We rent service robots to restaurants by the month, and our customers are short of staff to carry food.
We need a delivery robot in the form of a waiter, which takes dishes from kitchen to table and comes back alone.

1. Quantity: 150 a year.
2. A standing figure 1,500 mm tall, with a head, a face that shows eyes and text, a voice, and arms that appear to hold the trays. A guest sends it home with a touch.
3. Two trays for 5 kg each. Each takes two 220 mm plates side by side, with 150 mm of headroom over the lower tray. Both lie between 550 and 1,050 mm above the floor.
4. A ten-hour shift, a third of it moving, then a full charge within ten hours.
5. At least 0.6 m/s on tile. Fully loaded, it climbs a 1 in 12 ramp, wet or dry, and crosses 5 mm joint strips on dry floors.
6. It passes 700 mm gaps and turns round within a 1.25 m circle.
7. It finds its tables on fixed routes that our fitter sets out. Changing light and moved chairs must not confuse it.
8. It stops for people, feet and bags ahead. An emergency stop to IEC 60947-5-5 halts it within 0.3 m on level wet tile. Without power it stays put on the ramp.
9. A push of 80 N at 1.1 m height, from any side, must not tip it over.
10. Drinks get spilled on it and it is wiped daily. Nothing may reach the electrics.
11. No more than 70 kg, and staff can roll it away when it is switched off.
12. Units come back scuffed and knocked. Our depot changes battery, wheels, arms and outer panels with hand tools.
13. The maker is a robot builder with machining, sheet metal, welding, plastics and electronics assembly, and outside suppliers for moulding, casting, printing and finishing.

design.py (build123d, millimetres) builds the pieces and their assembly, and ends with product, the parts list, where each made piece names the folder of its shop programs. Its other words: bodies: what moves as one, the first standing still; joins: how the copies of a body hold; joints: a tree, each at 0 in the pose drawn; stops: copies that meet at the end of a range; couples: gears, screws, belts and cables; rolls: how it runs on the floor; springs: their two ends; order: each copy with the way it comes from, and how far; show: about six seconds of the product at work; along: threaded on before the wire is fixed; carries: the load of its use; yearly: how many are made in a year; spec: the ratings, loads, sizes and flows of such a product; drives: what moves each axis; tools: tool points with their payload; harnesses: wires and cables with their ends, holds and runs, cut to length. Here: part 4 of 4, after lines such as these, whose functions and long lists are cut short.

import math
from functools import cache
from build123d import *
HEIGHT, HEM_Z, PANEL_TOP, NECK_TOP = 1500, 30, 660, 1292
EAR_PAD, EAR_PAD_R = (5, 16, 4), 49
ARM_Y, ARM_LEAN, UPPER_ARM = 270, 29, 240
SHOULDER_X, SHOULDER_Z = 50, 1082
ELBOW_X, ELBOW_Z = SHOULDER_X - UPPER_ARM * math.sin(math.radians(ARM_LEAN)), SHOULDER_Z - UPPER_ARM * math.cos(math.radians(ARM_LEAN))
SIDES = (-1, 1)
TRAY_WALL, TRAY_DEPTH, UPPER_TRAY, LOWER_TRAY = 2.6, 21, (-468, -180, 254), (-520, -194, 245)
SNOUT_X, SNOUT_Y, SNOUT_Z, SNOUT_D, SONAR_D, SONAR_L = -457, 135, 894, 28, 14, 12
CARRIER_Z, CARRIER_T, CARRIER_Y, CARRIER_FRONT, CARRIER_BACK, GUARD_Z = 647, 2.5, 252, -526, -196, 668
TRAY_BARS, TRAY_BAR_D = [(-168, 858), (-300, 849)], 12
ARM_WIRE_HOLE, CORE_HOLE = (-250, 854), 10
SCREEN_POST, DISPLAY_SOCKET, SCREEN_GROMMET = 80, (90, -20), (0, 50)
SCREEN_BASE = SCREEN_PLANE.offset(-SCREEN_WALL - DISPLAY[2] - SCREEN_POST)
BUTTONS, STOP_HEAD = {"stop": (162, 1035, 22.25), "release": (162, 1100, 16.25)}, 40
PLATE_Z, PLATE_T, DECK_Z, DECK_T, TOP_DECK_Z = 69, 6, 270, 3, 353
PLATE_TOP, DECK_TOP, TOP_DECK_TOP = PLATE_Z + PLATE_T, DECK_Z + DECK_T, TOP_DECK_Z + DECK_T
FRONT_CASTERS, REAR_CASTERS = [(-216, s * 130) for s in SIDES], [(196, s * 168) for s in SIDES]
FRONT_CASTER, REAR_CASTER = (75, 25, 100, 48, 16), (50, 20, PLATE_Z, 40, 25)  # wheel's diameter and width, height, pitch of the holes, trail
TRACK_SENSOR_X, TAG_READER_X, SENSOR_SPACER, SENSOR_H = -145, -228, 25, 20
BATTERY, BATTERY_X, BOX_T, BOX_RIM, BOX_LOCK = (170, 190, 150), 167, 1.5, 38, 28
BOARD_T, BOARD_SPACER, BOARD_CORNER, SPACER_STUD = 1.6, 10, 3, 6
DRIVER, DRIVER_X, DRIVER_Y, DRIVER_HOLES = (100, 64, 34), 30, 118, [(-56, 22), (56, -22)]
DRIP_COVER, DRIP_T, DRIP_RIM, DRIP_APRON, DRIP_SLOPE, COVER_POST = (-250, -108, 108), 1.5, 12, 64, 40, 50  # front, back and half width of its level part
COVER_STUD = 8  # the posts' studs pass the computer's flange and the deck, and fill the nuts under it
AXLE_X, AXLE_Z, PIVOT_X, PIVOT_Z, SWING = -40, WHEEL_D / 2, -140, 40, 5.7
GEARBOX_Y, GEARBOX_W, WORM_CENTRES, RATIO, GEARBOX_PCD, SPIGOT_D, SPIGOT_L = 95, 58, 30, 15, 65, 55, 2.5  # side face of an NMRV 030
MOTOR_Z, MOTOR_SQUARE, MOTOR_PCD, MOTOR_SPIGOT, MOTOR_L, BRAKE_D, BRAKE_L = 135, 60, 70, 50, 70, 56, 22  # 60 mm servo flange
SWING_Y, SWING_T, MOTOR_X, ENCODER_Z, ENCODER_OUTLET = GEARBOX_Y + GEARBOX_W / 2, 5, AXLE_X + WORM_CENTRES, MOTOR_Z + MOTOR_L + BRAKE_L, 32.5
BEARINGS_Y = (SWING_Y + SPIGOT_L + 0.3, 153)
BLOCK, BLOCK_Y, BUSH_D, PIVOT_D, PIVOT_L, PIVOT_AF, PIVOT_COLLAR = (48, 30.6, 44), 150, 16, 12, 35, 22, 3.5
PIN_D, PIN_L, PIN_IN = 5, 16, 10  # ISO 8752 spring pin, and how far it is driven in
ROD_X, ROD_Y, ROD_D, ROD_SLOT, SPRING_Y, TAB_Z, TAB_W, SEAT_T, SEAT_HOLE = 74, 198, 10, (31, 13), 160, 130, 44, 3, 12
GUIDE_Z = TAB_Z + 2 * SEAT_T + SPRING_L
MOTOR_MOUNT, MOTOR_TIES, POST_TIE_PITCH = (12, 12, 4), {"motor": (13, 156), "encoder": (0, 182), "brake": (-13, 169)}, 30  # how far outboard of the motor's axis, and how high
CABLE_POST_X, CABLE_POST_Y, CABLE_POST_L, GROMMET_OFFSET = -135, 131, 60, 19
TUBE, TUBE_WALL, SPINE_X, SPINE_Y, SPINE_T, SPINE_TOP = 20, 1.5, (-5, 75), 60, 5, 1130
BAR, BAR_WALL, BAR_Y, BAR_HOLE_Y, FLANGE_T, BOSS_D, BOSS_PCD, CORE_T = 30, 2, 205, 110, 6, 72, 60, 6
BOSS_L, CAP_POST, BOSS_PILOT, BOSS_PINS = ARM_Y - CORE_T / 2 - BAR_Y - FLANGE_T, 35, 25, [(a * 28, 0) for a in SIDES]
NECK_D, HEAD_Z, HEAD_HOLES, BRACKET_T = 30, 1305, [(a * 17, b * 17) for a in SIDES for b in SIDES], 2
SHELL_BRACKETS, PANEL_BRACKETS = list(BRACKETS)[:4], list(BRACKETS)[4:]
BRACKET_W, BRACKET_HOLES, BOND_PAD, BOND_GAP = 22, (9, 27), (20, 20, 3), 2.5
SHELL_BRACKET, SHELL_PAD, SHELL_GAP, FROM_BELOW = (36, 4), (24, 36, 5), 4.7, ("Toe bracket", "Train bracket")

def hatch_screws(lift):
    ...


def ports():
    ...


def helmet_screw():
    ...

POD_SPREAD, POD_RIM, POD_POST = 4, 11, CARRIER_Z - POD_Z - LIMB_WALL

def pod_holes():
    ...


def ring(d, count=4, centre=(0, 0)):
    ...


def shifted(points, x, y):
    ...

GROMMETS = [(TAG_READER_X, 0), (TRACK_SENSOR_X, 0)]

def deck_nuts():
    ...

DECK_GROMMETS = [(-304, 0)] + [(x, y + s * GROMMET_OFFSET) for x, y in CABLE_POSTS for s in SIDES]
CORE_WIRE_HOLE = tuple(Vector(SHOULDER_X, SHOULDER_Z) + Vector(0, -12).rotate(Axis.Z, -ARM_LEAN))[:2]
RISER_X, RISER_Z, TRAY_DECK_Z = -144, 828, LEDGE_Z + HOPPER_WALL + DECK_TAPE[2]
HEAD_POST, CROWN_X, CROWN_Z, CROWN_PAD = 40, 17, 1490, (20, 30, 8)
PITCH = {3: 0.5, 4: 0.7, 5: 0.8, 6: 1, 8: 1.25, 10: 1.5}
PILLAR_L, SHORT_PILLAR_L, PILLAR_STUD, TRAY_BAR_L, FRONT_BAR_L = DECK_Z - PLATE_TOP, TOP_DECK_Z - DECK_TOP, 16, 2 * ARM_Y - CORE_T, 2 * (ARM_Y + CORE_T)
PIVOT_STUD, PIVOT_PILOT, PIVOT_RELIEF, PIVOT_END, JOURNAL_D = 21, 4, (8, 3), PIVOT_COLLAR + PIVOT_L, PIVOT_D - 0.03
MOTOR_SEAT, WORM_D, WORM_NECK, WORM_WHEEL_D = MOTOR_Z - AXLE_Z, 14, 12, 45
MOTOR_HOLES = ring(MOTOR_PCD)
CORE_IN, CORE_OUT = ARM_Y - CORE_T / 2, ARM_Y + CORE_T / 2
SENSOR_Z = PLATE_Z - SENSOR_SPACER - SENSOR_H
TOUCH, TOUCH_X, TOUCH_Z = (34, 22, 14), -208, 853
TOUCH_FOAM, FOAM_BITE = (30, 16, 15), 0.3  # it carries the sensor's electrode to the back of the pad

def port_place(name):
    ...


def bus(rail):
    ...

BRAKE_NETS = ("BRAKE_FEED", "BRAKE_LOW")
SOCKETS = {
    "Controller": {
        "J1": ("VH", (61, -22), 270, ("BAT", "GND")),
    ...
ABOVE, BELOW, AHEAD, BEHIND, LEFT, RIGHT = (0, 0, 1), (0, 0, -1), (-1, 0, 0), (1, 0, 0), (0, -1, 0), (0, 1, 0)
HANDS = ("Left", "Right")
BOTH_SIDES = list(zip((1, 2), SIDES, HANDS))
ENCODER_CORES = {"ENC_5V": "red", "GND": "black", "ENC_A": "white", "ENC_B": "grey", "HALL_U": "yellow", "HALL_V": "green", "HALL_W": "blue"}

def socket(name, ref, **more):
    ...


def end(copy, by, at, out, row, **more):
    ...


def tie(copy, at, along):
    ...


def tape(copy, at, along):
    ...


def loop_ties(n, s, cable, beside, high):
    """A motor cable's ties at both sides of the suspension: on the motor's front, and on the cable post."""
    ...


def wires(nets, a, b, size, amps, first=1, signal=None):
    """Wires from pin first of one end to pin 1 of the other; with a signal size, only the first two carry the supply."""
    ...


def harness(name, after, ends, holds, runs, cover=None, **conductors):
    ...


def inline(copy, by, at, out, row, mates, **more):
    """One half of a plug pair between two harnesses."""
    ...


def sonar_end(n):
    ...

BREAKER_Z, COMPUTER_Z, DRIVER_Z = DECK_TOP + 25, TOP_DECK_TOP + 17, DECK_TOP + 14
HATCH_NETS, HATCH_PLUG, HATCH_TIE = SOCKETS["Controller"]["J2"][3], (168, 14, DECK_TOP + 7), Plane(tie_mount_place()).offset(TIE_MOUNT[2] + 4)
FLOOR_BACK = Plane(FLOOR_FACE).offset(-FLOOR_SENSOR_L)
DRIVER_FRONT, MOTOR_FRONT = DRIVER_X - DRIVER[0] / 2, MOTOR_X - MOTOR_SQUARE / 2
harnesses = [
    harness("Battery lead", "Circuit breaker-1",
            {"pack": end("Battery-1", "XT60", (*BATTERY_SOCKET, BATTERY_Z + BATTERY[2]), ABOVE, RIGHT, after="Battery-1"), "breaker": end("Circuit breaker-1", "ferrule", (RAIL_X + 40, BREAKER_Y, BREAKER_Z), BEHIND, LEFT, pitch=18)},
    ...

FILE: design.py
for (n, s, hand), sensor, (x, _) in zip(BOTH_SIDES, ("Tag reader", "Track sensor"), GROMMETS):
    out, on_core = (0, s, 0), s * (CORE_OUT + 2.5)
    inner_way, outer_way = (s * (CABLE_POST_Y + way * GROMMET_OFFSET) for way in SIDES)
    up_arm = Vector(SHOULDER_X - ELBOW_X, 0, SHOULDER_Z - ELBOW_Z) / UPPER_ARM
    inside, arm_nets = (0, -s, 0), SOCKETS["Torso"][f"J{3 + n}"][3]
    shoulder_plug, wrist_plug = (SHOULDER_X, s * (BAR_Y - 25), SHOULDER_Z), (TOUCH_X, s * (CORE_OUT + 6), TOUCH_Z + 18)  # in the shoulder bar's mouth, and behind the touch pad
    harnesses += [
        harness(sensor, "Board screw-1", {"ctl": socket("Controller", f"J{4 + n}", keyed="alike on the bus"), "probe": end(f"{sensor}-1", "lead", (x, 0, SENSOR_Z + SENSOR_H), ABOVE, RIGHT, pitch=1.5)}, {},
                [["ctl", 295 + 45 * n, [-289, s * 7, 320], [DECK_GROMMETS[0][0], s * 3, DECK_Z], [(x - 300) / 2, s * 5, 170], [x, 0, PLATE_TOP], "probe"]], "sleeve", wires=wires(bus("+12V"), "ctl", "probe", "AWG24", 0.1)),
        harness(f"{hand} driver", "Board screw-1", {"ctl": socket("Controller", f"J{2 + n}", keyed="alike on the bus"), "driver": end(f"Motor driver-{n}", "pluggable 5.08 4", (DRIVER_FRONT, s * (DRIVER_Y - 18), DRIVER_Z), AHEAD, out)}, {},
                [["ctl", 162, [-125, s * 70, 328], [-70, s * 95, 295], "driver"]], "twisted", wires=wires(bus("VMOTOR"), "ctl", "driver", "AWG18", 2.8, signal="AWG22")),
        harness(f"{hand} motor", "Driver screw-1",
                {"driver": end(f"Motor driver-{n}", "Mini-Fit 3", (DRIVER_FRONT, s * (DRIVER_Y + 22), DRIVER_Z), AHEAD, out), "motor": end(f"Motor stator-{n}", "lead", (MOTOR_FRONT, s * (GEARBOX_Y + 13), MOTOR_Z + MOTOR_L - 6), AHEAD, out, pitch=2.6)},
                loop_ties(n, s, "motor", (0, 7), 220),
                [["driver", 148, [-105, s * 147, 294], [CABLE_POST_X, outer_way, DECK_Z], "top", POST_TIE_PITCH + 0.1, "post", 200, [-132, s * 136, 160], [-90, s * 124, 120], "body", 54, [-56, s * (GEARBOX_Y + 13), 186], "motor"]], "braid",
                wires=[[f"PHASE_{phase}", f"driver.{k}", f"motor.{k}", f"AWG18 silicone {colour}", 3.5] for k, (phase, colour) in enumerate(zip("UVW", ("yellow", "green", "blue")), 1)]),
        harness(f"{hand} encoder", "Driver screw-1",
                {"driver": end(f"Motor driver-{n}", "CLIK-Mate 7", (DRIVER_FRONT, s * (DRIVER_Y + 4), DRIVER_Z + 9), AHEAD, out), "encoder": end(f"Motor encoder-{n}", "mould", (MOTOR_X - ENCODER_OUTLET, s * GEARBOX_Y, ENCODER_Z + 2), BELOW, out)},
                loop_ties(n, s, "encoder", (0, -6), 214),
                [["driver", 150, [-100, s * 116, 297], [CABLE_POST_X + 2, inner_way, DECK_Z], "top", POST_TIE_PITCH + 0.1, "post", 200, [-134, s * 123, 170], [-90, s * 110, 126], "body", 48, "encoder"]],
                cables=[{"kind": "7x0.08 screened robot cable", "d": 4, "from": "driver", "to": "encoder", "cores": [[net, str(k), str(k), colour, 0.05] for k, (net, colour) in enumerate(ENCODER_CORES.items(), 1)]}]),
        harness(f"{hand} brake", "Board screw-1",
                {"ctl": socket("Controller", f"J{10 + n}", keyed="alike, in parallel"), "brake": end(f"Motor brake-{n}", "lead", (MOTOR_X - math.sqrt((BRAKE_D / 2) ** 2 - 13 ** 2), s * (GEARBOX_Y - 13), ENCODER_Z - BRAKE_L / 2), AHEAD, out, pitch=2)},
                loop_ties(n, s, "brake", (-6, -2), 226),
                [["ctl", 138, [-180, s * 90, 318], [-148, s * 108, 300], [CABLE_POST_X - 4, inner_way, DECK_Z], "top", POST_TIE_PITCH + 0.1, "post", 250, [-142, s * 116, 160], [-92, s * 95, 108], "body", 58, [-50, s * (GEARBOX_Y - 13), 202], "brake"]], "braid",
                wires=wires(BRAKE_NETS, "ctl", "brake", "AWG24 silicone", 0.25)),
        harness(f"{hand} shoulder", "Board screw-6",  # its slack lets the plug be drawn out of the bar
                {"hub": socket("Torso", f"J{3 + n}", keyed="reaches its own side only"), "plug": inline("Shoulder bar-1", "Micro-Fit 2x4", shoulder_plug, inside, BEHIND, f"{hand} arm.plug")},
                {"t1": tape(f"Upright-{n + 2}", (SPINE_X[1], s * (SPINE_Y + 12.5), 1052), AHEAD)},
                [["hub", 100, [140, s * 64, 1066], [108, s * 76, 1058], "t1", 210, [38, s * 72, 1046], [20, s * 76, 1026], [28, s * 88, 1010], [45, s * 98, 1024], [SHOULDER_X, s * BAR_HOLE_Y, SHOULDER_Z - BAR / 2], [SHOULDER_X, s * 140, SHOULDER_Z], "plug"]], "braid",
                wires=wires(arm_nets, "hub", "plug", "AWG26", 0.02)),
        harness(f"{hand} arm", f"Touch sensor-{n}",
                {"plug": inline("Shoulder bar-1", "Micro-Fit 2x4", shoulder_plug, out, BEHIND, f"{hand} shoulder.plug"), "hand": inline(f"Arm core-{n}", "PicoBlade 4", wrist_plug, BEHIND, out, f"{hand} snout.hand"),
                 "touch": end(f"Touch sensor-{n}", "JST GH 3", (TOUCH_X + TOUCH[0] / 2, s * (CORE_OUT + 6), TOUCH_Z), BEHIND, ABOVE)},
                {"arm": tie(f"Arm core-{n}", Vector(ELBOW_X, on_core, ELBOW_Z) + up_arm * 120, list(up_arm)), "wrist": tie(f"Arm core-{n}", (-135, on_core, 865), AHEAD)},
                [["plug", 210, [SHOULDER_X, s * (BAR_Y + 10), SHOULDER_Z], [CORE_WIRE_HOLE[0], s * ARM_Y, CORE_WIRE_HOLE[1]], [40, s * 285, 1058], "arm", 195, [-68, on_core, 876], "wrist", 65, "touch"], ["wrist", 74, "hand"]], "braid",
                wires=wires(arm_nets[:4], "plug", "hand", "AWG26", 0.02) + wires(arm_nets[4:], "plug", "touch", "AWG26", 0.01, 5)),
        harness(f"{hand} snout", "Front tray bar-1", {"hand": inline(f"Arm core-{n}", "PicoBlade 4", wrist_plug, AHEAD, out, f"{hand} arm.hand"), "sonar": sonar_end(n)},
                {"bar": tie("Front tray bar-1", (TRAY_BARS[1][0], s * 175, TRAY_BARS[1][1] + 8), inside)},
                [["hand", 180, [-243, s * 281, 862], [ARM_WIRE_HOLE[0], s * ARM_Y, ARM_WIRE_HOLE[1]], [ARM_WIRE_HOLE[0], s * 222, ARM_WIRE_HOLE[1]], "bar", 200, [-400, s * SNOUT_Y, SNOUT_Z], "sonar"]], "braid",
                wires=wires(arm_nets[:4], "hand", "sonar", "AWG26", 0.02)),
    ]


# ---------------------------------------------------------------- product

WHITE, BLUE, BLACK, STEEL, SHEET_ALU, CUT_ALU = "white paint", "#1ea5f5 paint", "black paint", "mild steel S235", "aluminium 5052-H32", "aluminium 6061-T6"
MADE = [
    ("ABS", WHITE, [f"{h} {n}" for h in HANDS for n in ("body shell", "upper arm inner", "upper arm outer", "forearm inner", "forearm outer")] + ["Screen housing", "Helmet front", "Helmet rear", "Tray hopper", "Sensor snout"]),
    ("ABS", BLUE, [f"{h} {n}" for h in HANDS for n in ("vent baffle", "side cover")] + ["Front panel", "Rear hatch", "Collar", "Ear cap", "Shoulder cap"]),
    ("ABS", "#9a9a9a plastic", ["Touch pad"]),
    ("ABS", "black plastic", ["Upper tray", "Lower tray", "Sensor pod"]),
    ("acrylic", "#141416 plastic", ["Visor"]),
    (STEEL, "dark grey paint", ["Bottom plate", "Left swing arm", "Right swing arm", "Spine foot", "Upright", "Side rung", "Cross rung", "Tray stay", "Shoulder bar", "Shoulder flange", "Spine cap", "Neck tube", "Head flange"]),
    (STEEL, "zinc steel", [*SHELL_BRACKETS, "Panel bracket", "Caster bridge", "Battery box", "Battery lid"]),
    ("free-cutting steel 11SMnPb30", "zinc steel", ["Long pillar", "Short pillar", "Spring rod"]),
    ("steel C45", "blackened steel", ["Axle"]),
    ("stainless steel 303", "stainless steel", ["Tray bar", "Front tray bar"]),
    ("spring steel", "blackened steel", ["Spring"]),
    (SHEET_ALU, "aluminium", ["Middle deck", "Top deck", "Screen bracket", "Head bracket"]),
    (SHEET_ALU, WHITE, ["Speaker bracket"]),
    (SHEET_ALU, "aluminium", ["Brow bracket"]),
    (SHEET_ALU, BLACK, ["Tray carrier", "Tray deck"]),
    (SHEET_ALU, "#606060 paint", ["Tray wedge"]),
    (CUT_ALU, "aluminium", ["Pivot block", "Bearing housing", "Shoulder boss"]),
    ("acetal (POM)", "white plastic", ["Spring seat", "Spring guide"]),
    ("rubber NR", "black rubber", ["Buffer"]),
    ("FR4", "green plastic", ["Controller board", "Torso board", "Face board"]),
    (STEEL, BLACK, ["Arm core"]),
    ("steel C45", "blackened steel", ["Pivot pin"]),
    ("ABS", "white plastic", [f"{n} strip" for n in ("Belly", "Chest", "Hip", "Waist", "Crown", "Left jaw", "Right jaw")]),
    ("ABS", "black plastic", ["Floor snout"]),
    ("foam", "black rubber", ["Stay seal"]),
    (STEEL, "zinc steel", ["Hem bracket"]),
    ("acetal (POM)", "black plastic", ["Tip foot"]),
    (CUT_ALU, "aluminium", ["Stop tube"]),
    (SHEET_ALU, "aluminium", ["Drip cover"]),
]
STANDARD = {
    "ISO7380 M3x6": ["Board screw", "Speaker screw"],
    "ISO7380 M4x6": ["Lid screw"],
    "ISO7380 M4x10": ["Driver screw", "Rail screw", "Computer screw", "Bracket screw", "Head screw", "Helmet screw", "Cap screw", "Brow screw", "Screen bracket screw", "Pod screw"],
    "ISO7380 M4x12": ["Hatch screw with lock patch"],
    "ISO7380 M4x20": ["Display screw"],
    "ISO7380 M6x10": ["Caster screw"],
    "ISO7380 M6x12": ["Bridge screw"],
    "ISO4762 M4x25": ["Sensor screw"],
    "ISO4762 M5x16": ["Motor screw"],
    "ISO4762 M6x12": ["Pivot screw"],
    "ISO4762 M6x16": ["Block screw", "Wheel screw with thread lock", "Rod screw", "Bar screw"],
    "ISO4762 M6x20": ["Gearbox screw"],
    "ISO4762 M6x70": ["Shoulder screw"],
    "ISO4762 M8x20": ["Pillar screw", "Foot screw"],
    "ISO4017 M8x60": ["Preload screw"],
    "ISO4032 M8": ["Preload nut"],
    "ISO7040 M10": ["Pivot nut"],
    "ISO7089 M10": ["Pivot washer"],  # 300 HV
    "ISO10511 M4": ["Box nut", "Stay nut", "Wedge nut"],
    "CLINCH M3": ["Board nut", "Speaker nut"],
    "CLINCH M4": ["Deck nut", "Post nut", "Computer nut", "Lid nut", "Screen nut", "Brow nut", "Helmet nut"],
    "CLINCH M6": ["Bridge nut"],
    "STUD M4x12": ["Wedge stud", "Pod stud"],
    "STUD M4x15": ["Box stud"],
    "STUD M4x30": ["Stay stud"],
    "BEARING 6002": ["Bearing inner ring", "Bearing outer ring"],
}

def thread(d, a, b, male=False):
    return {"male": male, "d": d, "pitch": PITCH.get(d, 1), "from": list(a), "to": list(b)}


def bought(name, material, finish, grams, threads=()):
    return {"bought": name, "material": material, "finish": finish, "grams": grams, **({"threads": list(threads)} if threads else {})}


def spacer_piece(d, length, grams, stud=SPACER_STUD):
    name = f"hexagon spacer M{d} x {length}, male-female" + ("" if stud == SPACER_STUD else f", male end {stud} long")
    return bought(name, "brass C360", "brass", grams, [thread(d, (0, 0, 0), (0, 0, -stud), True), thread(d, (0, 0, length), (0, 0, length - 2.5 * d))])


MOTOR = "brushless servo motor 24 V 60 W 1500 rpm 0.38 N m, 60 flange, with Hall sensors, 1000-line encoder and spring-applied brake of 0.3 N m"
GEARBOX = "worm gearbox size 030, 15:1, two starts, reversible, hollow output 14"
ADHESIVE = "structural polyurethane adhesive, pad {} x {} x {}"
WHEEL, CASTER = "polyurethane drive wheel 160 x 40, bore 15 with keyway", "swivel castor {0} x {1} with soft polyurethane tread, offset {4}, 40 kg"
SPRING_PIN, END_WASHER = f"spring pin ISO 8752 {PIN_D} x {PIN_L}", "shaft end washer 6.4 x 24 x 2"
pieces = {
    **{name: {"folder": name.lower().replace(" ", "_"), "material": material, "finish": finish} for material, finish, names in MADE for name in names},
    **{name: {"bought": size} for size, names in STANDARD.items() for name in names},
    "Front caster plate": bought(CASTER.format(*FRONT_CASTER), "steel", "zinc steel", 115),
    "Front caster fork": bought(CASTER.format(*FRONT_CASTER), "steel", "zinc steel", 110),
    "Front caster wheel": bought(CASTER.format(*FRONT_CASTER), "polyurethane", "dark grey rubber", 105),
    "Caster plate": bought(CASTER.format(*REAR_CASTER), "steel", "zinc steel", 90),
    "Caster fork": bought(CASTER.format(*REAR_CASTER), "steel", "zinc steel", 80),
    "Caster wheel": bought(CASTER.format(*REAR_CASTER), "polyurethane", "black rubber", 45),
    "Wheel hub": bought(WHEEL, "aluminium", "aluminium", 520),
    "Tyre": bought(WHEEL, "polyurethane", "dark grey rubber", 260),
    "Gearbox case": bought(GEARBOX, "aluminium", "grey paint", 780, [thread(6, (x, s * GEARBOX_W / 2, z), (x, s * (GEARBOX_W / 2 - 11), z)) for x, z in ring(GEARBOX_PCD) for s in SIDES]
                           + [thread(5, (x, y, MOTOR_SEAT), (x, y, MOTOR_SEAT - 10)) for x, y in shifted(MOTOR_HOLES, WORM_CENTRES, 0)]),
    "Gearbox output": bought(GEARBOX, "steel", "bronze", 310),
    "Gearbox worm": bought(GEARBOX, "steel", "steel", 110),
    "Motor stator": bought(MOTOR, "aluminium", BLACK, 680),
    "Motor rotor": bought(MOTOR, "steel", "steel", 300),
    "Motor brake": bought(MOTOR, "steel", BLACK, 220),
    "Motor encoder": bought(MOTOR, "PA6-GF30", "black plastic", 60),
    "Pivot end washer": bought(END_WASHER, "steel", "zinc steel", 7),
    "Block pin": bought(SPRING_PIN, "spring steel", "blackened steel", 1.5),
    "Boss pin": bought(SPRING_PIN, "spring steel", "blackened steel", 1.5),
    "Stay washer": bought("large washer 4.3 x 15 x 1.2", "steel", "zinc steel", 1.5),
    "Pivot bush": bought("flanged sintered bronze bush 12 x 16 x 12", "sintered bronze", "bronze", 10),
    "Key": bought("parallel key DIN 6885 A 5 x 5 x 25", "steel", "steel", 5),
    "Wheel washer": bought(END_WASHER, "steel", "zinc steel", 7),
    "Sensor spacer": spacer_piece(4, SENSOR_SPACER, 8),
    "Helmet post": spacer_piece(4, HEAD_POST, 17),
    "Screen post": spacer_piece(4, SCREEN_POST, 28),
    "Cap post": spacer_piece(4, CAP_POST, 12),
    "Cable post": spacer_piece(4, CABLE_POST_L, 21),
    "Cover post": spacer_piece(4, COVER_POST, 18, COVER_STUD),
    "Pod post": bought(f"hexagon spacer M4 x {POD_POST}, tapped through", "brass C360", "brass", 6, [thread(4, (0, 0, 0), (0, 0, POD_POST))]),
    "Board spacer": spacer_piece(3, BOARD_SPACER, 2),
    "Rivet nut": {**bought("knurled flush rivet nut M4", "steel", "zinc steel", 1, [thread(4, (0, 0, 4.5), (0, 0, 10))]), "set": True},
    "Plate grommet": bought("grommet 15 x 20, for 6 mm plate", "rubber", "black rubber", 2),
    "Deck grommet": bought("grommet 15 x 20, for 3 mm plate", "rubber", "black rubber", 2),
    "Bar grommet": bought("grommet 15 x 20, for 2 mm plate", "rubber", "black rubber", 2),
    "Cable bush": bought("push-in cable bush 8 x 10 x 7", "PA6", "black plastic", 0.3),
    "Bonding pad": bought(ADHESIVE.format(*SHELL_PAD), "rubber", "white plastic", 5),
    "Magnet pad": bought(ADHESIVE.format(*BOND_PAD), "rubber", "white plastic", 1),
    "Brow pad": bought(ADHESIVE.format(*BOND_PAD), "rubber", "white plastic", 1),
    "Ear pad": bought(ADHESIVE.format(*EAR_PAD), "rubber", "black rubber", 0.4),
    "Touch foam": bought("conductive foam pad {} x {} x {}, with conductive adhesive".format(*TOUCH_FOAM), "foam", "dark grey rubber", 0.6),
    "Drip lip": bought("self-adhesive silicone sealing flap 35 x 1, 330 long", "silicone", "white plastic", 13),
    "Panel magnet": bought("neodymium block magnet 20 x 20 x 5, N42", "steel", "zinc steel", 15),
    "Crown pad": bought("self-adhesive foam pad 20 x 30 x 8", "foam", "black rubber", 1),
    "Arm pad": bought("double-sided foam pad 20 x 14 x 11", "foam", "black rubber", 1),
    "Tray foot": bought("self-adhesive rubber foot 12 x 4", "rubber", "black rubber", 0.5),
    "Deck tape": bought("self-adhesive hook-and-loop tape 9 x 1, 280 long", "fabric", "black plastic", 2),
    "Deck seal": bought("self-adhesive closed-cell EPDM sponge strip 6 x 3, 1140 long", "foam", "black rubber", 4),
    "Foot cup": bought("self-adhesive flanged cap 13 x 3", "PVC", "black plastic", 1),
    "Tie mount": bought("cable tie mount 20 x 20, for bonding", "ABS", "black plastic", 1.5),
    "Motor tie mount": bought("aluminium cable tie mount 12 x 12, for bonding with epoxy", "aluminium", "aluminium", 1),
    "Lid pad": bought("self-adhesive foam pad 140 x 80 x 6", "foam", "black rubber", 8),
    "Battery": bought("LiFePO4 battery pack 24 V 25 Ah with BMS protection and thermistor", "ABS", "#203a70 plastic", 6000),
    "Motor driver": bought("brushless servo driver 24 V 5 A, 10 A peak, CAN", "aluminium", BLACK, 260),
    "DIN rail": bought("top-hat rail EN 60715 35 x 7.5, 96 long", "steel", "zinc steel", 34),
    "Circuit breaker": bought("two-pole DC circuit breaker 10 A for 35 mm rail", "PA6", "light grey plastic", 210),
    "Computer": bought("passively cooled Android computer 12 V 8 W with 2.4 GHz wireless", "aluminium", "dark grey paint", 520),
    "Touch display": bought("8 inch touch display 5 V 4 W with microphone, USB-C", "glass", "black plastic", 380),
    "Track sensor": bought("16-point magnetic track sensor 12 V 1 W, CAN", "ABS", "black plastic", 160),
    "Tag reader": bought("RFID floor tag reader 12 V 1 W, CAN", "ABS", "black plastic", 130),
    "Ultrasonic sensor": bought("ultrasonic distance sensor 5 V, 0.03 to 3 m, 14 mm barrel", "ABS", "dark grey plastic", 6),
    "Rear ultrasonic sensor": bought("ultrasonic distance sensor 5 V, 0.05 to 1.5 m, M22 barrel", "ABS", "black plastic", 14),
    "Floor sensor": bought("laser time-of-flight sensor 12 V 0.5 W, class 1, 8 x 8 zones over 60 degrees, 3 m, CAN, 18 mm barrel", "ABS", "black plastic", 8),
    "Touch sensor": bought("self-adhesive capacitive touch sensor 5 V", "ABS", "black plastic", 14),
    "Speaker": bought("loudspeaker 52 mm 8 ohm 2 W", "steel", BLACK, 85),
    "Power switch": bought("round rocker switch 20 mm, on-off, 24 V 16 A", "PA6", "black plastic", 7),
    "Charge socket": bought("panel charge socket 16 mm, 2 pins, 30 V 5 A", "PA6", "dark grey plastic", 10),
    "Emergency stop button": bought("emergency stop button 22 mm, mushroom head 40, twist to release, 2 NC, 24 V 3 A", "PA6", "#d01818 plastic", 40),
    "Brake release button": bought("flush push button 16 mm, momentary, 1 NO, 24 V 2 A", "stainless steel 304", "stainless steel", 14),
}
FITTINGS = [("Power switch", "Switch nut"), ("Charge socket", "Socket nut"), ("Rear ultrasonic sensor", "Sensor nut"), ("Emergency stop button", "Button nut"), ("Brake release button", "Release nut")]
for (name, ring_nut), d in zip(FITTINGS, (20, 16, 22, 22, 16)):
    pieces[name]["threads"] = [thread(d, (0, 0, -1), (0, 0, -10), True)]
    pieces[ring_nut] = bought(f"panel nut M{d} x 1", "brass C360", "zinc steel", 3, [thread(d, (0, 0, 0), (0, 0, 3))])
for name in ("Hatch screw with lock patch", "Cap screw", "Helmet screw"):
    pieces[name]["finish"] = "blackened steel"
pieces["Pivot pin"]["threads"] = [thread(10, (0, 0, -PIVOT_PILOT - PIVOT_RELIEF[1]), (0, 0, -PIVOT_STUD), True), thread(6, (0, 0, PIVOT_END), (0, 0, PIVOT_END - 15))]
pieces["Long pillar"]["threads"] = [thread(8, (0, 0, 0), (0, 0, 20)), thread(8, (0, 0, PILLAR_L), (0, 0, PILLAR_L - 20))]
pieces["Short pillar"]["threads"] = [thread(8, (0, 0, -2), (0, 0, -PILLAR_STUD), True), thread(8, (0, 0, SHORT_PILLAR_L), (0, 0, SHORT_PILLAR_L - 20))]


def run(name, last, first=1):
    return [f"{name}-{k}" for k in range(first, last + 1)]


def put(copies, way=None, travel=30, **more):
    return {"put": [copies] if isinstance(copies, str) else copies, **({"from": list(way), "travel": travel} if way else {}), **more}


def group(name, *order):
    return {"group": name, "steps": list(order)}


bodies, joints, couples, drives, stops, springs, wheels = {"chassis": ["Bottom plate-1"]}, [], [], [], [], [], []
for n, s, hand in BOTH_SIDES:
    arm, wheel, motor = (f"{hand.lower()} {part}" for part in ("suspension", "wheel", "rotor"))
    bodies[arm] = [f"{hand} swing arm-1", *(f"{p}-{n}" for p in ("Bearing housing", "Gearbox case", "Motor stator", "Motor brake", "Motor encoder", "Pivot pin", "Pivot screw", "Pivot end washer", "Pivot washer", "Pivot nut", "Spring seat")),
                   *run("Bearing outer ring", 2 * n, 2 * n - 1), *run("Gearbox screw", 4 * n, 4 * n - 3), *run("Motor screw", 4 * n, 4 * n - 3), *run("Motor tie mount", 3 * n, 3 * n - 2)]
    bodies[wheel] = [*(f"{p}-{n}" for p in ("Axle", "Wheel hub", "Tyre", "Wheel washer", "Wheel screw with thread lock", "Gearbox output")), *run("Bearing inner ring", 2 * n, 2 * n - 1), *run("Key", 2 * n, 2 * n - 1)]
    bodies[motor] = [f"Motor rotor-{n}", f"Gearbox worm-{n}"]
    joints += [
        # The negative half of the range is droop, which the wheel takes only over a dip in the floor
        {"name": arm, "type": "hinge", "on": "chassis", "moves": arm, "at": [PIVOT_X, s * BLOCK_Y, PIVOT_Z], "axis": LEFT, "range": [-SWING, SWING]},
        {"name": wheel, "type": "hinge", "on": arm, "moves": wheel, "at": [AXLE_X, s * BEARINGS_Y[1], AXLE_Z], "axis": LEFT},
        {"name": motor, "type": "hinge", "on": arm, "moves": motor, "at": [MOTOR_X, s * GEARBOX_Y, MOTOR_Z], "axis": ABOVE},
    ]
    couples.append({"follows": motor, "drive": wheel, "ratio": RATIO, "between": [f"Gearbox worm-{n}", f"Gearbox output-{n}"], "unit": True})
    drives.append({"joint": wheel, "by": [f"Motor stator-{n}", f"Motor rotor-{n}"], "rated": 4, "peak": 8, "speed": 504, "brake": True})
    stops += [{"joint": arm, "at": way * SWING, "between": [f"{hand} swing arm-1", f"Buffer-{n + 1 + way}"]} for way in SIDES]
    springs.append({"copy": f"Spring-{n}", "from": [arm, [ROD_X, s * SPRING_Y, TAB_Z + SEAT_T]], "to": ["chassis", [ROD_X, s * SPRING_Y, GUIDE_Z - SEAT_T]]})
    wheels.append([wheel, f"Tyre-{n}"])
for name, places, (d, _, top, _, trail) in (("Front caster", FRONT_CASTERS, FRONT_CASTER), ("Caster", REAR_CASTERS, REAR_CASTER)):
    for n, (x, y) in enumerate(places, 1):
        swivel, wheel = (f"{name.lower()} {part} {n}" for part in ("swivel", "wheel"))
        bodies[swivel], bodies[wheel] = [f"{name} fork-{n}"], [f"{name} wheel-{n}"]
        joints += [{"name": swivel, "type": "hinge", "on": "chassis", "moves": swivel, "at": [x, y, top - 11], "axis": ABOVE},
                   {"name": wheel, "type": "hinge", "on": swivel, "moves": wheel, "at": [x + trail, y, d / 2], "axis": LEFT}]
        wheels.append([wheel, f"{name} wheel-{n}"])

DECK_NUTS, SHELLS = run("Deck nut", len(deck_nuts())), [f"{h} body shell-1" for h in HANDS]
BODY_STRIPS, HELMET_STRIPS = (["Belly strip-1", "Hip strip-1"], ["Chest strip-1", "Waist strip-1"]), ["Crown strip-1", "Left jaw strip-1", "Right jaw strip-1"]
BARS = ["Tray bar-1", "Front tray bar-1"]
# The spine is MIG welded. ABS is bonded to ABS with methacrylate adhesive, in nests and before painting, and metal to shell with polyurethane.
# Each body shell is bonded to its four brackets while these are screwed to its own bare frame, and is taken off again with them.
# The screws of chassis, castors, drives and arm cores go in with medium thread lock.
# Service: the hatch unplugs, and opens to battery, breaker and drivers; the front panel to controller, fuses, computer and motors; the screen to the torso board;
# the helmet's rear half to the face's two screws. An arm comes off by the five screws under shoulder cap and touch pad, and two plugs.
# With these, the collar and the drip lip off, each body shell comes away sideways by eight screws, and uncovers wheel, pivot and spine.
JOINED = [
    ("press", "Middle deck-1", DECK_NUTS + run("Board nut", 5) + run("Post nut", 2)), ("press", "Top deck-1", run("Computer nut", 4)), ("press", "Battery box-1", run("Box stud", 4) + run("Lid nut", 2)),
    ("press", "Tray carrier-1", run("Stay stud", 2) + run("Wedge stud", 2) + run("Pod stud", 2)), ("snap", "DIN rail-1", ["Circuit breaker-1"]), ("glue", "Battery lid-1", ["Lid pad-1"]),
    ("weld", "Spine foot-1", run("Upright", 4)), ("weld", "Spine cap-1", run("Upright", 4) + ["Neck tube-1"]), ("weld", "Neck tube-1", ["Head flange-1"]),
    ("weld", "Shoulder bar-1", run("Upright", 4, 3) + run("Shoulder flange", 2)),
    ("press", "Screen bracket-1", run("Screen nut", 4) + run("Board nut", 9, 6)), ("press", "Head bracket-1", ["Helmet nut-1", *run("Board nut", 13, 10)]),
    ("press", "Brow bracket-1", run("Brow nut", 2)), ("glue", "Brow bracket-1", run("Brow pad", 2)), ("glue", "Head bracket-1", ["Crown pad-1"]),
    ("glue", "Rear hatch-1", ["Tie mount-1"]), ("glue", "Helmet front-1", ["Visor-1", *HELMET_STRIPS, *run("Brow pad", 2), *run("Speaker bracket", 2)]),
    ("glue", "Collar-1", SHELLS), ("glue", "Drip lip-1", SHELLS),  # by double-sided tape that peels off
    ("glue", "Tray deck-1", ["Deck seal-1", *run("Deck tape", 2), *run("Foot cup", 2)]), ("glue", "Tray hopper-1", [*run("Deck tape", 2), *run("Sensor snout", 2), *BARS]),  # the deck lifts off at its hook-and-loop tape
    ("glue", "Sensor pod-1", ["Floor snout-1", *run("Ultrasonic sensor", 4, 3)]), ("glue", "Floor snout-1", ["Floor sensor-1"]),  # sensors and touch pads sit in silicone that peels off
    ("glue", "Upper tray-1", run("Tray foot", 2)), ("glue", "Lower tray-1", run("Tray foot", 4, 3)), ("rests", "Tray deck-1", ["Upper tray-1"]), ("rests", "Tray carrier-1", ["Lower tray-1"]),
]
for n, s, hand in BOTH_SIDES:
    JOINED += [
        ("press", f"Caster bridge-{n}", run("Bridge nut", 4 * n, 4 * n - 3)), ("press", f"Tray stay-{n}", ["Stay seal-1"]),
        *(("press", f"{name}-{n}", run("Boss pin", 2 * n, 2 * n - 1)) for name in ("Shoulder boss", "Arm core")),
        ("press", f"Pivot block-{n}", run("Pivot bush", 2 * n, 2 * n - 1) + run("Block pin", 2 * n, 2 * n - 1)), ("press", f"Axle-{n}", run("Bearing inner ring", 2 * n, 2 * n - 1)),
        ("weld", f"Upright-{n}", [f"Tray stay-{n}", f"Side rung-{n}", f"Side rung-{n + 2}"]), ("weld", f"Upright-{n + 2}", [f"Side rung-{n}", f"Side rung-{n + 2}", *run("Cross rung", 2)]),
        ("stake", SHELLS[n - 1], run("Rivet nut", 6)[n - 1::2]),  # pulled up with a setting tool
        ("press", f"Spring rod-{n}", run("Buffer", 4)[n - 1::2]), ("press", f"Arm core-{n}", run("Cable bush", 2 * n, 2 * n - 1)),
        ("glue", SHELLS[n - 1], [*run("Bonding pad", 8)[n - 1::2], f"{hand} vent baffle-1", f"{hand} side cover-1", *BODY_STRIPS[n - 1]]),
        *(("glue", f"{b}-{n}", [f"Bonding pad-{2 * k + n}"]) for k, b in enumerate(SHELL_BRACKETS)),
        *(("glue", f"Magnet pad-{k}", ["Front panel-1", f"Panel magnet-{k}"]) for k in (n, n + 2)), *(("magnet", f"{b}-{n}", [f"Panel magnet-{2 * k + n}"]) for k, b in enumerate(PANEL_BRACKETS)),
        ("press", f"Speaker bracket-{n}", run("Speaker nut", 4 * n, 4 * n - 3)), *(("glue", f"{name}-{n}", run("Ear pad", 4 * n, 4 * n - 3)) for name in ("Speaker bracket", "Ear cap")),
        ("glue", f"Touch sensor-{n}", [f"Touch foam-{n}"]), ("glue", f"Motor stator-{n}", run("Motor tie mount", 3 * n, 3 * n - 2)),
        ("glue", f"{hand} upper arm inner-1", [f"{hand} upper arm outer-1"]), ("glue", f"{hand} forearm outer-1", [f"{hand} forearm inner-1", f"Touch pad-{n}"]),
        ("glue", f"{hand} upper arm inner-1", [f"Arm pad-{2 * n - 1}"]), ("glue", f"{hand} forearm inner-1", [f"Arm pad-{2 * n}"]),
        ("glue", f"Arm core-{n}", [f"Touch sensor-{n}", *run("Arm pad", 2 * n, 2 * n - 1)]), ("glue", f"Sensor snout-{n}", [f"Ultrasonic sensor-{n}"]),
    ]


def drive_unit(n, s, hand):
    out, inside = (0, s, 0), (0, -s, 0)
    bearing = lambda k: [f"Bearing inner ring-{k}", f"Bearing outer ring-{k}"]
    return [
        group(f"axle {n}", put(f"Axle-{n}"), put(bearing(2 * n - 1), inside, 75), put(bearing(2 * n), out, 60), put(run("Key", 2 * n, 2 * n - 1), ABOVE, 20)),
        group(f"pivot {n}", put(f"Pivot block-{n}"), put(f"Pivot bush-{2 * n - 1}", inside), put(f"Pivot bush-{2 * n}", out), put(run("Block pin", 2 * n, 2 * n - 1), ABOVE)),
        group(f"swing arm {n}", put(f"{hand} swing arm-1"), put(f"Pivot pin-{n}", out, 90), put(f"Pivot washer-{n}", inside), put(f"Pivot nut-{n}", inside)),
        group(f"drive {n}", put(f"Bearing housing-{n}"), put(f"@axle {n}", inside, 100), put(f"@swing arm {n}", inside, 140),
              put([f"Gearbox {p}-{n}" for p in ("case", "output", "worm")], inside, 80), put(run("Gearbox screw", 4 * n, 4 * n - 3), out, 100),
              put([f"Motor {p}-{n}" for p in ("stator", "rotor", "brake", "encoder")], ABOVE, 40), put(run("Motor screw", 4 * n, 4 * n - 3), ABOVE, 120), put(run("Motor tie mount", 3 * n, 3 * n - 2), AHEAD),
              put(f"@pivot {n}", out, 80), put(f"Pivot end washer-{n}", out, 50), put(f"Pivot screw-{n}", out, 60), put(f"Spring seat-{n}", ABOVE)),
        put(f"@drive {n}", path=[[0, 0, -7], [51, 0, 0], [0, 0, 120]]), put(run("Block screw", 2 * n, 2 * n - 1), ABOVE, 50),  # down into its bay, and forward under the plate
        put([f"Wheel hub-{n}", f"Tyre-{n}"], out, 110), put(f"Wheel washer-{n}", out, 70), put(f"Wheel screw with thread lock-{n}", out, 80),
    ]


def body_shell(n, s, hand):
    out, inside, buttons = (0, s, 0), (0, -s, 0), [Plane(port_place(name)).z_dir for name in BUTTONS if s < 0]
    nuts = [put(name, way) for name, (_, way) in list(zip(run("Rivet nut", 6), hatch_screws(0)))[n - 1::2]]
    stop = [step for (name, ring_nut), way in zip(FITTINGS[3:], buttons) for step in (put(f"{name}-1", way, 40), put(f"{ring_nut}-1", -way, 40))]
    screws = [put(run("Bracket screw", 4 * k + 2 * n, 4 * k + 2 * n - 1), *((BELOW, 280) if name in FROM_BELOW else (ABOVE, 120))) for k, name in enumerate(SHELL_BRACKETS)]
    return [group(f"shell {n}", put(SHELLS[n - 1]), put([f"{hand} vent baffle-1", *BODY_STRIPS[n - 1]], inside, 300), *nuts, put(f"{hand} side cover-1", out, 150), *stop,
                  put(run("Bonding pad", 8)[n - 1::2], inside, 300), put([f"{name}-{n}" for name in SHELL_BRACKETS], inside, 300)), put(f"@shell {n}", out, 300), *screws]


def arm_steps(n, s, hand):
    """An arm is wired, closed and tested on the bench. It goes on over both tray bars and the snout's lead."""
    out, inside = (0, s, 0), (0, -s, 0)
    within = [run("Cable bush", 2 * n, 2 * n - 1) + run("Arm pad", 2 * n, 2 * n - 1) + run("Boss pin", 2 * n, 2 * n - 1), f"Shoulder boss-{n}", f"{hand} upper arm inner-1", f"{hand} forearm inner-1"]
    without = [f"Cap post-{n}", f"Touch sensor-{n}", f"Touch foam-{n}", f"{hand} upper arm outer-1", f"{hand} forearm outer-1"]
    last = [f"@arm {n}", run("Shoulder screw", 4 * n, 4 * n - 3), f"Bar screw-{n}", f"Shoulder cap-{n}", f"Cap screw-{n}", f"Touch pad-{n}"]
    return [group(f"arm {n}", put(f"Arm core-{n}"), *(put(p, inside, 110) for p in within), *(put(p, out, 110) for p in without)), *(put(p, out, 110) for p in last)]


def ear_unit(n, s):
    four = lambda name: run(name, 4 * n, 4 * n - 3)
    return group(f"ear {n}", put(f"Speaker bracket-{n}"), put(four("Speaker nut"), (0, -s, 0)), *(put(p, (0, s, 0)) for p in (f"Speaker-{n}", four("Speaker screw"), four("Ear pad"), f"Ear cap-{n}")))


order = [
    put("Bottom plate-1"),
    *(step for n in (1, 2) for step in (
        group(f"front caster {n}", put(f"Caster bridge-{n}"), put(run("Bridge nut", 4 * n, 4 * n - 3), ABOVE),
              put([f"Front caster {p}-{n}" for p in ("plate", "fork", "wheel")], BELOW), put(run("Bridge screw", 4 * n + 8, 4 * n + 5), BELOW, 120)),
        put(f"@front caster {n}", path=[[0, 0, 2], [-150, 0, 0]]), put([f"Caster {p}-{n}" for p in ("plate", "fork", "wheel")], BELOW))),
    put(run("Bridge screw", 8), ABOVE, 50), put(run("Caster screw", 8), BELOW, 90), put(run("Tip foot", 8), BELOW, 70), put(run("Foot screw", 8), ABOVE, 50),
    put(run("Hem bracket", 2), ABOVE), put(run("Bracket screw", 24, 21), ABOVE, 50),
    put(run("Plate grommet", 2), ABOVE), put(run("Sensor spacer", 4), BELOW), put(["Track sensor-1", "Tag reader-1"], BELOW), put(run("Sensor screw", 4), BELOW, 50),
    *(step for side in BOTH_SIDES for step in drive_unit(*side)),
    put(run("Buffer", 2), BEHIND, 40), put(run("Spring rod", 2), ABOVE, 200), put(run("Rod screw", 2), BELOW, 90),
    put(run("Spring", 2), ABOVE, 150), put(run("Buffer", 4, 3), ABOVE, 120), put(run("Stop tube", 2), ABOVE, 100), put(run("Spring guide", 2), ABOVE, 60),
    group("battery box", put("Battery box-1"), put(run("Box stud", 4), ABOVE), put(run("Lid nut", 2), AHEAD)), put("@battery box", ABOVE, 220), put(run("Box nut", 4), BELOW, 80),
    put(run("Long pillar", 4), ABOVE, 210), put(run("Pillar screw", 4), BELOW, 90),
    group("middle deck", put("Middle deck-1"), put(DECK_NUTS + run("Board nut", 5), BELOW), put(run("Deck grommet", 5) + run("Post nut", 2), ABOVE), put(run("Cable post", 2), BELOW),
          put(run("Preload screw", 2), ABOVE, 70), *(put(run("Preload nut", k + 1, k), BELOW, 70) for k in (1, 3, 5))),
    put("@middle deck", ABOVE, 70), put(run("Rod screw", 4, 3) + run("Short pillar", 4), ABOVE),
    put(run("Panel bracket", 2), ABOVE), put(run("Bracket screw", 20, 17), ABOVE),
    put(run("Motor driver", 2) + ["DIN rail-1"], ABOVE, 90), put(run("Driver screw", 4) + run("Rail screw", 2), ABOVE, 90), put("Circuit breaker-1", ABOVE, 90),
    put(run("Board spacer", 5), ABOVE), put("Controller board-1", ABOVE), put(run("Board screw", 5), ABOVE),
    group("top deck", put("Top deck-1"), put(run("Computer nut", 4), BELOW), put("Computer-1", ABOVE), put(run("Cover post", 4), ABOVE, 50)), put("@top deck", ABOVE),
    group("spine", put("Spine foot-1"), put(run("Upright", 4, 3), ABOVE), put(run("Cross rung", 2), BEHIND), put("Shoulder bar-1", AHEAD), put("Shoulder flange-1", LEFT), put("Shoulder flange-2", RIGHT),
          put(run("Side rung", 4), AHEAD), put(run("Upright", 2), AHEAD), put(run("Tray stay", 2), AHEAD), put("Spine cap-1", ABOVE), put("Neck tube-1", ABOVE), put("Head flange-1", ABOVE)),
    put("@spine", ABOVE, 60), put(run("Pillar screw", 8, 5), ABOVE), put("Stay seal-1", AHEAD, 130),
    group("screen bracket", put("Screen bracket-1"), put(run("Screen nut", 4) + run("Board nut", 9, 6), -SCREEN_BASE.z_dir), put(run("Board spacer", 9, 6) + ["Deck grommet-6"], SCREEN_BASE.z_dir)),
    put("@screen bracket", BEHIND, 40), put(run("Screen bracket screw", 2), ABOVE), put(run("Bar grommet", 2), BELOW), put("Torso board-1", SCREEN_BASE.z_dir), put(run("Board screw", 9, 6), SCREEN_BASE.z_dir),
    put("Drip cover-1", ABOVE), put(run("Computer screw", 4), ABOVE),
    *(step for side in BOTH_SIDES for step in body_shell(*side)), put("Collar-1", ABOVE, 220),
    *(put(p, SCREEN_BASE.z_dir, 90) for p in (run("Screen post", 4), "Touch display-1", "Screen housing-1", run("Display screw", 4))),
    group("hopper", put("Tray hopper-1"), put(run("Sensor snout", 2), AHEAD, 70), put(run("Ultrasonic sensor", 2), AHEAD, 40)),
    group("pod", put("Sensor pod-1"), put(run("Ultrasonic sensor", 4, 3), pod_holes()[0][1]), put("Floor snout-1", BELOW), put("Floor sensor-1", FLOOR_BACK.z_dir)),
    group("tray deck", put("Tray deck-1"), put("Deck seal-1", ABOVE), put(run("Foot cup", 2), BELOW, 110)),
    group("tray unit", put("Tray carrier-1"), put(run("Stay stud", 2) + run("Wedge stud", 2) + run("Pod stud", 2), ABOVE, 40), put(run("Pod post", 2), BELOW),
          put("@hopper", ABOVE, 60), put(BARS, LEFT, 570), put(run("Deck tape", 2), ABOVE), put("@tray deck", ABOVE, 130)),
    put("@tray unit", path=[[0, 0, 28], [-420, 0, 0]]), put(run("Stay washer", 2), BELOW, 60), put(run("Stay nut", 2), BELOW, 60),  # the nuts are tightened once the arms are on
    *(step for side in BOTH_SIDES for step in arm_steps(*side)),
    put("@pod", BELOW), put(run("Pod screw", 2), BELOW),
    group("front panel", put("Front panel-1"), put(run("Magnet pad", 4), BEHIND, 260), put(run("Panel magnet", 4), BEHIND, 260)), put("@front panel", path=[[-22, 0, 0], [0, 0, -16], [-180, 0, 0], [0, 600, 0]]),
    put("Drip lip-1", path=[[-15, 0, 30], [-420, 0, 0]]),
    put("Tray wedge-1", path=[[0, 0, -10], [-60, 0, -80]]), put(run("Wedge nut", 2), BELOW),
    *(ear_unit(n, s) for n, s, _ in BOTH_SIDES),
    group("head bracket", put("Head bracket-1"), put(run("Board nut", 13, 10), BEHIND), put("Helmet nut-1", -helmet_screw()[1]), put("Crown pad-1", ABOVE)),
    put("@head bracket", ABOVE), put(run("Head screw", 4), path=[[0, 0, 120], [0, 150, 0]]),  # the bracket goes over the head's harness
    put(run("Board spacer", 13, 10), AHEAD), put("Face board-1", AHEAD), put(run("Board screw", 13, 10), AHEAD),
    group("brow", put("Brow bracket-1"), put(run("Brow nut", 2) + run("Brow pad", 2), AHEAD)),
    group("face", put("Helmet front-1"), put("Visor-1", BEHIND, 160), put("@brow", BEHIND, 100), put(HELMET_STRIPS, BEHIND, 80), put("@ear 1", LEFT), put("@ear 2", RIGHT)), put("@face", AHEAD, 160), put(run("Brow screw", 2), BEHIND),
    put("Helmet post-1", helmet_screw()[1]), put("Helmet rear-1", BEHIND, 170), put("Helmet screw-1", helmet_screw()[1]),
    put("Battery-1", path=[[0, 0, BOX_RIM - 1], [300, 0, 0]]),
    group("battery lid", put("Battery lid-1"), put("Lid pad-1", BELOW)), put("@battery lid", path=[[14, 0, 0], [0, 0, 8], [270, 0, 0]]), put(run("Lid screw", 2), BEHIND, 100),
    group("hatch", put("Rear hatch-1"), *(step for (name, ring_nut), (_, out, _) in zip(FITTINGS, ports().values()) for step in (put(f"{name}-1", out), put(f"{ring_nut}-1", -out))), put("Tie mount-1", HATCH_TIE.z_dir)),
    put("@hatch", BEHIND, 280), *(put(name, out) for name, (_, out) in zip(run("Hatch screw with lock patch", 6), hatch_screws(0))),
    group("lower tray", put("Lower tray-1"), put(run("Tray foot", 4, 3), BELOW)), put("@lower tray", path=[[0, 0, 30], [-360, 0, 0]]),
    group("upper tray", put("Upper tray-1"), put(run("Tray foot", 2), BELOW)), put("@upper tray", ABOVE, 40),
]

product = {
    "name": "Restaurant food delivery robot, two-tray waiter",
    "yearly": 150,
    "pieces": pieces,
    "bodies": bodies,
    "joins": [[other, base, how] for how, base, others in JOINED for other in others],
    "joints": joints,
    "stops": stops,
    "couples": couples,
    "drives": drives,
    "springs": springs,
    "rolls": {"along": AHEAD, "wheels": wheels},
    "tools": [{"on": "Upper tray-1", "at": [-324, 0, TRAY_DECK_Z + BRACKET_T + TRAY_WALL], "payload_kg": 5}, {"on": "Lower tray-1", "at": [-357, 0, CARRIER_Z + CARRIER_T + TRAY_WALL], "payload_kg": 5}],
    "carries": [{"on": ["Upper tray-1"], "newtons": 50}, {"on": ["Lower tray-1"], "newtons": 50}],
    "harnesses": harnesses,
    "order": order,
    "show": [{"move": {"roll": 900}, "seconds": 2.5}, {"light": True, "seconds": 1}, {"move": {"roll": 0}, "seconds": 2.5}],
    # It draws 106 W while it runs, a third of the time, and 30 W while it waits: 55 W on average, so that the 600 Wh pack lasts the shift.
    "spec": {"size": [None, None, HEIGHT], "grams": 57000, "volts": 24, "watts": 106, "run_hours": 10},
}
